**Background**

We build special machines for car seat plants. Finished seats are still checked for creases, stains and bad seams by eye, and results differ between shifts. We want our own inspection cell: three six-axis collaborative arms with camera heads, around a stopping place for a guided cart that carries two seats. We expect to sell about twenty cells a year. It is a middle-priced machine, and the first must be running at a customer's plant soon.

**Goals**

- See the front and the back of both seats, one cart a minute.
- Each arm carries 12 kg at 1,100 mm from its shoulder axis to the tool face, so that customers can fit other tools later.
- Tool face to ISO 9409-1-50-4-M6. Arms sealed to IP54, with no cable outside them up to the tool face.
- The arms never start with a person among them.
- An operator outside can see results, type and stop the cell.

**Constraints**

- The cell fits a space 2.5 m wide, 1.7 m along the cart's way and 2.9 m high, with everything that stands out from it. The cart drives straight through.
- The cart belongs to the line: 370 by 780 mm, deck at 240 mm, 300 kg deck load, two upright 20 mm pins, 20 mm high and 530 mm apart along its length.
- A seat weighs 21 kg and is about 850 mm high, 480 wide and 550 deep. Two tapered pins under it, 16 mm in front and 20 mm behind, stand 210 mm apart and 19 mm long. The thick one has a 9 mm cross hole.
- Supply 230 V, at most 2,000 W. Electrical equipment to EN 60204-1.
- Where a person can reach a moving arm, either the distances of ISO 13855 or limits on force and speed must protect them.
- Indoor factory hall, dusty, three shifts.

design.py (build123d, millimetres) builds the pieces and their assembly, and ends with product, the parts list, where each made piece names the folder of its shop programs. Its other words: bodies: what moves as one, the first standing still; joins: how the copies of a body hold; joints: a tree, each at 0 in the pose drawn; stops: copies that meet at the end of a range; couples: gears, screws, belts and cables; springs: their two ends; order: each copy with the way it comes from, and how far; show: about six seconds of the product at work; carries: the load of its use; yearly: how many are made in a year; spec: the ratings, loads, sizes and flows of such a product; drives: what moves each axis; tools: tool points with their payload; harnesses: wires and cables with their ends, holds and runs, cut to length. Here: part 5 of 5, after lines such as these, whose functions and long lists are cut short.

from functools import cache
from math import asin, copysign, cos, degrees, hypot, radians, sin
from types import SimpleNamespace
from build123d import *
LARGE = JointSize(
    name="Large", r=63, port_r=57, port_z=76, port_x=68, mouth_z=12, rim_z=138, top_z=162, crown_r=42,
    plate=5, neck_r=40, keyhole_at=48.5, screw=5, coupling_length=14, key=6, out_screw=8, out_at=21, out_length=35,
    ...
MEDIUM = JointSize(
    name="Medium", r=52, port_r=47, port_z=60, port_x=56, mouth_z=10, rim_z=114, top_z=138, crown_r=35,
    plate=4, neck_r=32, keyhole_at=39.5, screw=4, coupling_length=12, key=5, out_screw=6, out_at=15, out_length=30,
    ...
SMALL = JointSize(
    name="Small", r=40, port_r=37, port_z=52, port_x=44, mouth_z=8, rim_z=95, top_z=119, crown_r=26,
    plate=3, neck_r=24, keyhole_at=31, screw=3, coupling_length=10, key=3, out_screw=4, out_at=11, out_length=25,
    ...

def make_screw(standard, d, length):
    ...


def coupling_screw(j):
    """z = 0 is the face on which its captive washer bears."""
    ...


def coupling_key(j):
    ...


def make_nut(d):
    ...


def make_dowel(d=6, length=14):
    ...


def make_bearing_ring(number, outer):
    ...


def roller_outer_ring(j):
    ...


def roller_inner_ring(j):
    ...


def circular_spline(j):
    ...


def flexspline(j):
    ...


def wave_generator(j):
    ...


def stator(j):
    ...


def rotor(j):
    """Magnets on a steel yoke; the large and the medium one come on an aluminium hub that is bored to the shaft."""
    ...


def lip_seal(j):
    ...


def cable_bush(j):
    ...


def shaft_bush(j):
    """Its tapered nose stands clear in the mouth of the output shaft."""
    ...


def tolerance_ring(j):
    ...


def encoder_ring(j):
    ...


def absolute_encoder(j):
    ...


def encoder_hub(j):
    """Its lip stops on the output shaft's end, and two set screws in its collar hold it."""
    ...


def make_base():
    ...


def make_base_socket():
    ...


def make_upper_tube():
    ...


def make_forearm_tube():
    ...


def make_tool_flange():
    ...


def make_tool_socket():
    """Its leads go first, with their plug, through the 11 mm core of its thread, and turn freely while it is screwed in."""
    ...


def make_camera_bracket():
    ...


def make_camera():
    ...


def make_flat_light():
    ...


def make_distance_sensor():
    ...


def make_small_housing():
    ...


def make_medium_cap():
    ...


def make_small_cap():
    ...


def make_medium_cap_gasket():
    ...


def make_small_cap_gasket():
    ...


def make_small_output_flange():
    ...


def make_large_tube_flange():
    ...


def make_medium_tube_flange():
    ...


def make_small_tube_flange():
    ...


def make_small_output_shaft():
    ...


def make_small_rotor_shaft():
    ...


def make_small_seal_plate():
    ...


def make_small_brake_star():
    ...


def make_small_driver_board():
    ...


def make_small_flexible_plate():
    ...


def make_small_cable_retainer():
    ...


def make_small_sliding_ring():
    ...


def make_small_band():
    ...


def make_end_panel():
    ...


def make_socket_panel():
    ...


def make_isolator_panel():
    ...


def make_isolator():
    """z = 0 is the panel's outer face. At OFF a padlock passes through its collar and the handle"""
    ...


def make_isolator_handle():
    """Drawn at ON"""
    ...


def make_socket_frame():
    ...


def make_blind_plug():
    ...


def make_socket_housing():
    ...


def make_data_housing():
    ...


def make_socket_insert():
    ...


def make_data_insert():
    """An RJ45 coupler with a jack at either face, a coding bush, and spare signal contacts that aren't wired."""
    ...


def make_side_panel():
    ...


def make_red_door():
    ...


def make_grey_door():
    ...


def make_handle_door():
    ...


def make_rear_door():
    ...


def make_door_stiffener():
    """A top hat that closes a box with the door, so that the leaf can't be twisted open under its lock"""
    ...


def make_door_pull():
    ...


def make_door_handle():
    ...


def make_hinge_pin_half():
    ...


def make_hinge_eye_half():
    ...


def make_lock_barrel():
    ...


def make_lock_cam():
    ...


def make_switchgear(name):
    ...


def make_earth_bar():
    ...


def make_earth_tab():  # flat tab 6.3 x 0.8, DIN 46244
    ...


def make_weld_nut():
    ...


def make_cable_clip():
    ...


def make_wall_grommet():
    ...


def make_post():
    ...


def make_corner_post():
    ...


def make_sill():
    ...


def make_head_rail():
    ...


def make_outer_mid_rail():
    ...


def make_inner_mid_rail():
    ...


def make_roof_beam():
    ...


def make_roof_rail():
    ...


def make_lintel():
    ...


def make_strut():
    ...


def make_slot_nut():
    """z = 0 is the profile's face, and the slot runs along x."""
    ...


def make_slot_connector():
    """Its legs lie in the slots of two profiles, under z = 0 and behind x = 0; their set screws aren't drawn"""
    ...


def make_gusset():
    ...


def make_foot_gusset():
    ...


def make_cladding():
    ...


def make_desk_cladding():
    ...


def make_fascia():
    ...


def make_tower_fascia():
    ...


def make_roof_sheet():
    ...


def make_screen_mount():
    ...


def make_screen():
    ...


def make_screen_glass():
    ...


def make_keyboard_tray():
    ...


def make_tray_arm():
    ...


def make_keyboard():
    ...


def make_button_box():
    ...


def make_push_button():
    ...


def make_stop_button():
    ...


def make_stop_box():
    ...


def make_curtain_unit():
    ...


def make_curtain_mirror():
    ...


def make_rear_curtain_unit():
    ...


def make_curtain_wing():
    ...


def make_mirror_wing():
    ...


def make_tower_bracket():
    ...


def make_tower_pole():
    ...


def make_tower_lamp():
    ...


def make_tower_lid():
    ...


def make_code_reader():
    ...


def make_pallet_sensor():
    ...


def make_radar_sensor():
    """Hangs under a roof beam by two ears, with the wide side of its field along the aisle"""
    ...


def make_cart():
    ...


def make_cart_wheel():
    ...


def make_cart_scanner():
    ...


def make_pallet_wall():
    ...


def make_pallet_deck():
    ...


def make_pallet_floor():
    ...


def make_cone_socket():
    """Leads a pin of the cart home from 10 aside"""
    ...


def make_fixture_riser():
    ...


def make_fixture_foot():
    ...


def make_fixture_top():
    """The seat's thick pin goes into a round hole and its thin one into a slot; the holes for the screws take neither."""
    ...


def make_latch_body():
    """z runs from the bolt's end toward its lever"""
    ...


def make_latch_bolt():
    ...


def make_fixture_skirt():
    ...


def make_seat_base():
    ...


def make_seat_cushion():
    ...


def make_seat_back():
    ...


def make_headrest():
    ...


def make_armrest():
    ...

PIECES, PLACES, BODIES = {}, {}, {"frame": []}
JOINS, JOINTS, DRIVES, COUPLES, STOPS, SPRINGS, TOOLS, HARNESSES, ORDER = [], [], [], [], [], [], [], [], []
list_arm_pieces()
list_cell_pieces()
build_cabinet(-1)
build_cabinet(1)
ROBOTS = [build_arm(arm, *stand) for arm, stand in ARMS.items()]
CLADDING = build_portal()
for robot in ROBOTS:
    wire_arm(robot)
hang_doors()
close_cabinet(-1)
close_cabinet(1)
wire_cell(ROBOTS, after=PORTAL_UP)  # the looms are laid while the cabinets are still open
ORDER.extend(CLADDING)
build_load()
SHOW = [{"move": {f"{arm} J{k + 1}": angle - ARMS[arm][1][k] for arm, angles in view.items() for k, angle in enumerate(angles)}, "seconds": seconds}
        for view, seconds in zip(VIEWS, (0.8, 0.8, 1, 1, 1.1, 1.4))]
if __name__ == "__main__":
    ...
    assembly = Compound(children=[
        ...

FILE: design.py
        *[at * make_medium_cap_gasket() for at in PLACES["Medium cap gasket"]],  # Medium cap gasket
        *[at * make_medium_cap() for at in PLACES["Medium cap"]],  # Medium cap
        *[at * make_small_housing() for at in PLACES["Small housing"]],  # Small housing
        *[at * stator(SMALL) for at in PLACES["Small stator"]],  # Small stator
        *[at * make_small_seal_plate() for at in PLACES["Small seal plate"]],  # Small seal plate
        *[at * lip_seal(SMALL) for at in PLACES["Small lip seal"]],  # Small lip seal
        *[at * circular_spline(SMALL) for at in PLACES["Small circular spline"]],  # Small circular spline
        *[at * roller_outer_ring(SMALL) for at in PLACES["Small roller outer ring"]],  # Small roller outer ring
        *[at * absolute_encoder(SMALL) for at in PLACES["Small absolute encoder"]],  # Small absolute encoder
        *[at * make_small_output_flange() for at in PLACES["Small output flange"]],  # Small output flange
        *[at * make_small_output_shaft() for at in PLACES["Small output shaft"]],  # Small output shaft
        *[at * flexspline(SMALL) for at in PLACES["Small flexspline"]],  # Small flexspline
        *[at * roller_inner_ring(SMALL) for at in PLACES["Small roller inner ring"]],  # Small roller inner ring
        *[at * encoder_hub(SMALL) for at in PLACES["Small encoder hub"]],  # Small encoder hub
        *[at * make_small_sliding_ring() for at in PLACES["Small sliding ring"]],  # Small sliding ring
        *[at * make_small_rotor_shaft() for at in PLACES["Small rotor shaft"]],  # Small rotor shaft
        *[at * rotor(SMALL) for at in PLACES["Small rotor"]],  # Small rotor
        *[at * wave_generator(SMALL) for at in PLACES["Small wave generator"]],  # Small wave generator
        *[at * make_small_brake_star() for at in PLACES["Small brake star"]],  # Small brake star
        *[at * encoder_ring(SMALL) for at in PLACES["Small encoder ring"]],  # Small encoder ring
        *[at * make_bearing_ring(6801, outer=False) for at in PLACES["Bearing 6801 inner"]],  # Bearing 6801 inner
        *[at * make_bearing_ring(6801, outer=True) for at in PLACES["Bearing 6801 outer"]],  # Bearing 6801 outer
        *[at * make_small_driver_board() for at in PLACES["Small driver board"]],  # Small driver board
        *[at * make_small_flexible_plate() for at in PLACES["Small flexible plate"]],  # Small flexible plate
        *[at * cable_bush(SMALL) for at in PLACES["Small cable bush"]],  # Small cable bush
        *[at * make_small_band() for at in PLACES["Small band"]],  # Small band
        *[at * make_screw("ISO4762", 3, 40) for at in PLACES["Cap screw M3x40"]],  # Cap screw M3x40
        *[at * make_screw("ISO4762", 4, 25) for at in PLACES["Cap screw M4x25"]],  # Cap screw M4x25
        *[at * coupling_screw(SMALL) for at in PLACES["Hexagon screw M3x10"]],  # Hexagon screw M3x10
        *[at * coupling_key(SMALL) for at in PLACES["Small coupling key"]],  # Small coupling key
        *[at * tolerance_ring(SMALL) for at in PLACES["Small tolerance ring"]],  # Small tolerance ring
        *[at * make_small_cable_retainer() for at in PLACES["Small cable retainer"]],  # Small cable retainer
        *[at * shaft_bush(SMALL) for at in PLACES["Small shaft bush"]],  # Small shaft bush
        *[at * make_small_cap_gasket() for at in PLACES["Small cap gasket"]],  # Small cap gasket
        *[at * make_small_cap() for at in PLACES["Small cap"]],  # Small cap
        *[at * make_dowel(LARGE.dowel, LARGE.dowel_length) for at in PLACES["Large output dowel"]],  # Large output dowel
        *[at * make_dowel(MEDIUM.dowel, MEDIUM.dowel_length) for at in PLACES["Medium output dowel"]],  # Medium output dowel
        *[at * make_dowel(SMALL.dowel, SMALL.dowel_length) for at in PLACES["Small output dowel"]],  # Small output dowel
        *[at * make_base() for at in PLACES["Base"]],  # Base
        *[at * make_base_socket() for at in PLACES["Base socket"]],  # Base socket
        *[at * make_dowel() for at in PLACES["Dowel"]],  # Dowel
        *[at * make_upper_tube() for at in PLACES["Upper tube"]],  # Upper tube
        *[at * make_forearm_tube() for at in PLACES["Forearm tube"]],  # Forearm tube
        *[at * make_tool_flange() for at in PLACES["Tool flange"]],  # Tool flange
        *[at * make_tool_socket() for at in PLACES["Tool socket"]],  # Tool socket
        *[at * make_camera_bracket() for at in PLACES["Camera bracket"]],  # Camera bracket
        *[at * make_camera() for at in PLACES["Camera"]],  # Camera
        *[at * make_flat_light() for at in PLACES["Flat light"]],  # Flat light
        *[at * make_distance_sensor() for at in PLACES["Distance sensor"]],  # Distance sensor
        *[at * make_screw("ISO4762", 8, 30) for at in PLACES["Cap screw M8x30"]],  # Cap screw M8x30
        *[at * make_large_tube_flange() for at in PLACES["Large tube flange"]],  # Large tube flange
        *[at * make_screw("ISO10642", 4, 20) for at in PLACES["Sunk screw M4x20"]],  # Sunk screw M4x20
        *[at * make_medium_tube_flange() for at in PLACES["Medium tube flange"]],  # Medium tube flange
        *[at * make_screw("ISO10642", 4, 12) for at in PLACES["Sunk screw M4x12"]],  # Sunk screw M4x12
        *[at * make_small_tube_flange() for at in PLACES["Small tube flange"]],  # Small tube flange
        *[at * make_screw("ISO4762", 3, 16) for at in PLACES["Cap screw M3x16"]],  # Cap screw M3x16
        *[at * make_screw("ISO4762", 4, 20) for at in PLACES["Cap screw M4x20"]],  # Cap screw M4x20
        *[at * make_screw("ISO4762", 6, 12) for at in PLACES["Cap screw M6x12"]],  # Cap screw M6x12
        *[at * make_sill() for at in PLACES["Sill"]],  # Sill
        *[at * make_corner_post() for at in PLACES["Corner post"]],  # Corner post
        *[at * make_post() for at in PLACES["Post"]],  # Post
        *[at * make_screw("ISO4762", 8, 40) for at in PLACES["Cap screw M8x40"]],  # Cap screw M8x40
        *[at * make_head_rail() for at in PLACES["Head rail"]],  # Head rail
        *[at * make_outer_mid_rail() for at in PLACES["Outer mid rail"]],  # Outer mid rail
        *[at * make_gusset() for at in PLACES["Gusset"]],  # Gusset
        *[at * make_slot_nut() for at in PLACES["Slot nut"]],  # Slot nut
        *[at * make_screw("ISO7380", 5, 16) for at in PLACES["Button screw M5x16"]],  # Button screw M5x16
        *[at * make_inner_mid_rail() for at in PLACES["Inner mid rail"]],  # Inner mid rail
        *[at * make_foot_gusset() for at in PLACES["Foot gusset"]],  # Foot gusset
        *[at * make_lintel() for at in PLACES["Lintel"]],  # Lintel
        *[at * make_strut() for at in PLACES["Strut"]],  # Strut
        *[at * make_roof_beam() for at in PLACES["Roof beam"]],  # Roof beam
        *[at * make_screw("ISO4762", 8, 80) for at in PLACES["Cap screw M8x80"]],  # Cap screw M8x80
        *[at * make_nut(8) for at in PLACES["Nut M8"]],  # Nut M8
        *[at * make_cladding() for at in PLACES["Cladding"]],  # Cladding
        *[at * make_tower_fascia() for at in PLACES["Tower fascia"]],  # Tower fascia
        *[at * make_roof_sheet() for at in PLACES["Roof sheet"]],  # Roof sheet
        *[at * make_curtain_unit() for at in PLACES["Curtain unit"]],  # Curtain unit
        *[at * make_desk_cladding() for at in PLACES["Desk cladding"]],  # Desk cladding
        *[at * make_wall_grommet() for at in PLACES["Wall grommet"]],  # Wall grommet
        *[at * make_push_button() for at in PLACES["Push button"]],  # Push button
        *[at * make_stop_button() for at in PLACES["Stop button"]],  # Stop button
        *[at * make_screen_mount() for at in PLACES["Screen mount"]],  # Screen mount
        *[at * make_weld_nut() for at in PLACES["Weld nut"]],  # Weld nut
        *[at * make_screen() for at in PLACES["Screen"]],  # Screen
        *[at * make_screen_glass() for at in PLACES["Screen glass"]],  # Screen glass
        *[at * make_screw("ISO7380", 4, 10) for at in PLACES["Button screw M4x10"]],  # Button screw M4x10
        *[at * make_button_box() for at in PLACES["Button box"]],  # Button box
        *[at * make_keyboard_tray() for at in PLACES["Keyboard tray"]],  # Keyboard tray
        *[at * make_tray_arm() for at in PLACES["Tray arm"]],  # Tray arm
        *[at * make_screw("ISO7380", 5, 12) for at in PLACES["Button screw M5x12"]],  # Button screw M5x12
        *[at * make_keyboard() for at in PLACES["Keyboard"]],  # Keyboard
        *[at * make_fascia() for at in PLACES["Fascia"]],  # Fascia
        *[at * make_rear_curtain_unit() for at in PLACES["Rear curtain unit"]],  # Rear curtain unit
        *[at * make_curtain_mirror() for at in PLACES["Curtain mirror"]],  # Curtain mirror
        *[at * make_curtain_wing() for at in PLACES["Curtain wing"]],  # Curtain wing
        *[at * make_mirror_wing() for at in PLACES["Mirror wing"]],  # Mirror wing
        *[at * make_roof_rail() for at in PLACES["Roof rail"]],  # Roof rail
        *[at * make_slot_connector() for at in PLACES["Slot connector"]],  # Slot connector
        *[at * make_stop_box() for at in PLACES["Stop box"]],  # Stop box
        *[at * make_stop_button() for at in PLACES["Inner stop button"]],  # Inner stop button
        *[at * make_push_button() for at in PLACES["Inner push button"]],  # Inner push button
        *[at * make_earth_bar() for at in PLACES["Earth bar"]],  # Earth bar
        *[at * make_tower_lamp() for at in PLACES["Green lamp"]],  # Green lamp
        *[at * make_tower_lamp() for at in PLACES["Yellow lamp"]],  # Yellow lamp
        *[at * make_tower_lamp() for at in PLACES["Red lamp"]],  # Red lamp
        *[at * make_tower_lid() for at in PLACES["Tower lid"]],  # Tower lid
        *[at * make_tower_bracket() for at in PLACES["Tower bracket"]],  # Tower bracket
        *[at * make_tower_pole() for at in PLACES["Tower pole"]],  # Tower pole
        *[at * make_code_reader() for at in PLACES["Code reader"]],  # Code reader
        *[at * make_pallet_sensor() for at in PLACES["Pallet sensor"]],  # Pallet sensor
        *[at * make_cable_clip() for at in PLACES["Cable clip"]],  # Cable clip
        *[at * make_grey_door() for at in PLACES["Grey door"]],  # Grey door
        *[at * make_lock_barrel() for at in PLACES["Lock barrel"]],  # Lock barrel
        *[at * make_lock_cam() for at in PLACES["Lock cam"]],  # Lock cam
        *[at * make_earth_tab() for at in PLACES["Earth tab"]],  # Earth tab
        *[at * make_hinge_pin_half() for at in PLACES["Hinge pin half"]],  # Hinge pin half
        *[at * make_hinge_eye_half() for at in PLACES["Hinge eye half"]],  # Hinge eye half
        *[at * make_handle_door() for at in PLACES["Handle door"]],  # Handle door
        *[at * make_door_handle() for at in PLACES["Door handle"]],  # Door handle
        *[at * make_red_door() for at in PLACES["Red door"]],  # Red door
        *[at * make_rear_door() for at in PLACES["Rear door"]],  # Rear door
        *[at * make_door_stiffener() for at in PLACES["Door stiffener"]],  # Door stiffener
        *[at * make_door_pull() for at in PLACES["Door pull"]],  # Door pull
        *[at * make_socket_panel() for at in PLACES["Socket panel"]],  # Socket panel
        *[at * make_socket_frame() for at in PLACES["Socket frame"]],  # Socket frame
        *[at * make_socket_housing() for at in PLACES["Socket housing"]],  # Socket housing
        *[at * make_socket_insert() for at in PLACES["Socket insert"]],  # Socket insert
        *[at * make_data_housing() for at in PLACES["Data housing"]],  # Data housing
        *[at * make_data_insert() for at in PLACES["Data insert"]],  # Data insert
        *[at * make_blind_plug() for at in PLACES["Blind plug"]],  # Blind plug
        *[at * make_isolator_panel() for at in PLACES["Isolator panel"]],  # Isolator panel
        *[at * make_isolator() for at in PLACES["Isolator"]],  # Isolator
        *[at * make_isolator_handle() for at in PLACES["Isolator handle"]],  # Isolator handle
        *[at * make_radar_sensor() for at in PLACES["Radar sensor"]],  # Radar sensor
        *[at * make_switchgear("Radar controller") for at in PLACES["Radar controller"]],  # Radar controller
        *[at * make_side_panel() for at in PLACES["Side panel"]],  # Side panel
        *[at * make_end_panel() for at in PLACES["End panel"]],  # End panel
        *[at * make_cart() for at in PLACES["Cart"]],  # Cart
        *[at * make_cart_scanner() for at in PLACES["Cart scanner"]],  # Cart scanner
        *[at * make_cart_wheel() for at in PLACES["Cart wheel"]],  # Cart wheel
        *[at * make_pallet_floor() for at in PLACES["Pallet floor"]],  # Pallet floor
        *[at * make_cone_socket() for at in PLACES["Cone socket"]],  # Cone socket
        *[at * make_pallet_deck() for at in PLACES["Pallet deck"]],  # Pallet deck
        *[at * make_pallet_wall() for at in PLACES["Pallet wall"]],  # Pallet wall
        *[at * make_fixture_foot() for at in PLACES["Fixture foot"]],  # Fixture foot
        *[at * make_fixture_skirt() for at in PLACES["Fixture skirt"]],  # Fixture skirt
        *[at * make_fixture_top() for at in PLACES["Fixture top"]],  # Fixture top
        *[at * make_latch_body() for at in PLACES["Latch body"]],  # Latch body
        *[at * make_latch_bolt() for at in PLACES["Latch bolt"]],  # Latch bolt
        *[at * make_seat_base() for at in PLACES["Seat base"]],  # Seat base
        *[at * make_seat_cushion() for at in PLACES["Seat cushion"]],  # Seat cushion
        *[at * make_seat_back() for at in PLACES["Seat back"]],  # Seat back
        *[at * make_headrest() for at in PLACES["Headrest"]],  # Headrest
        *[at * make_armrest() for at in PLACES["Armrest"]],  # Armrest
        *[at * make_fixture_riser() for at in PLACES["Fixture riser"]],  # Fixture riser
    ])

product = {
    "name": "Seat inspection cell with three collaborative arms",
    "yearly": 20,
    "pieces": PIECES,
    "bodies": BODIES,
    "joins": JOINS,
    "joints": JOINTS,
    "couples": COUPLES,
    "drives": DRIVES,
    "stops": STOPS,
    "springs": SPRINGS,
    "tools": TOOLS,
    "harnesses": HARNESSES,
    "order": ORDER,
    "show": SHOW,
    "carries": [{"on": ["Keyboard tray-1"], "newtons": 250}],
    "spec": {"grams": 800000, "volts": 230, "watts": 2000},  # the mass is an estimate for such a cell, without cart and seats
}
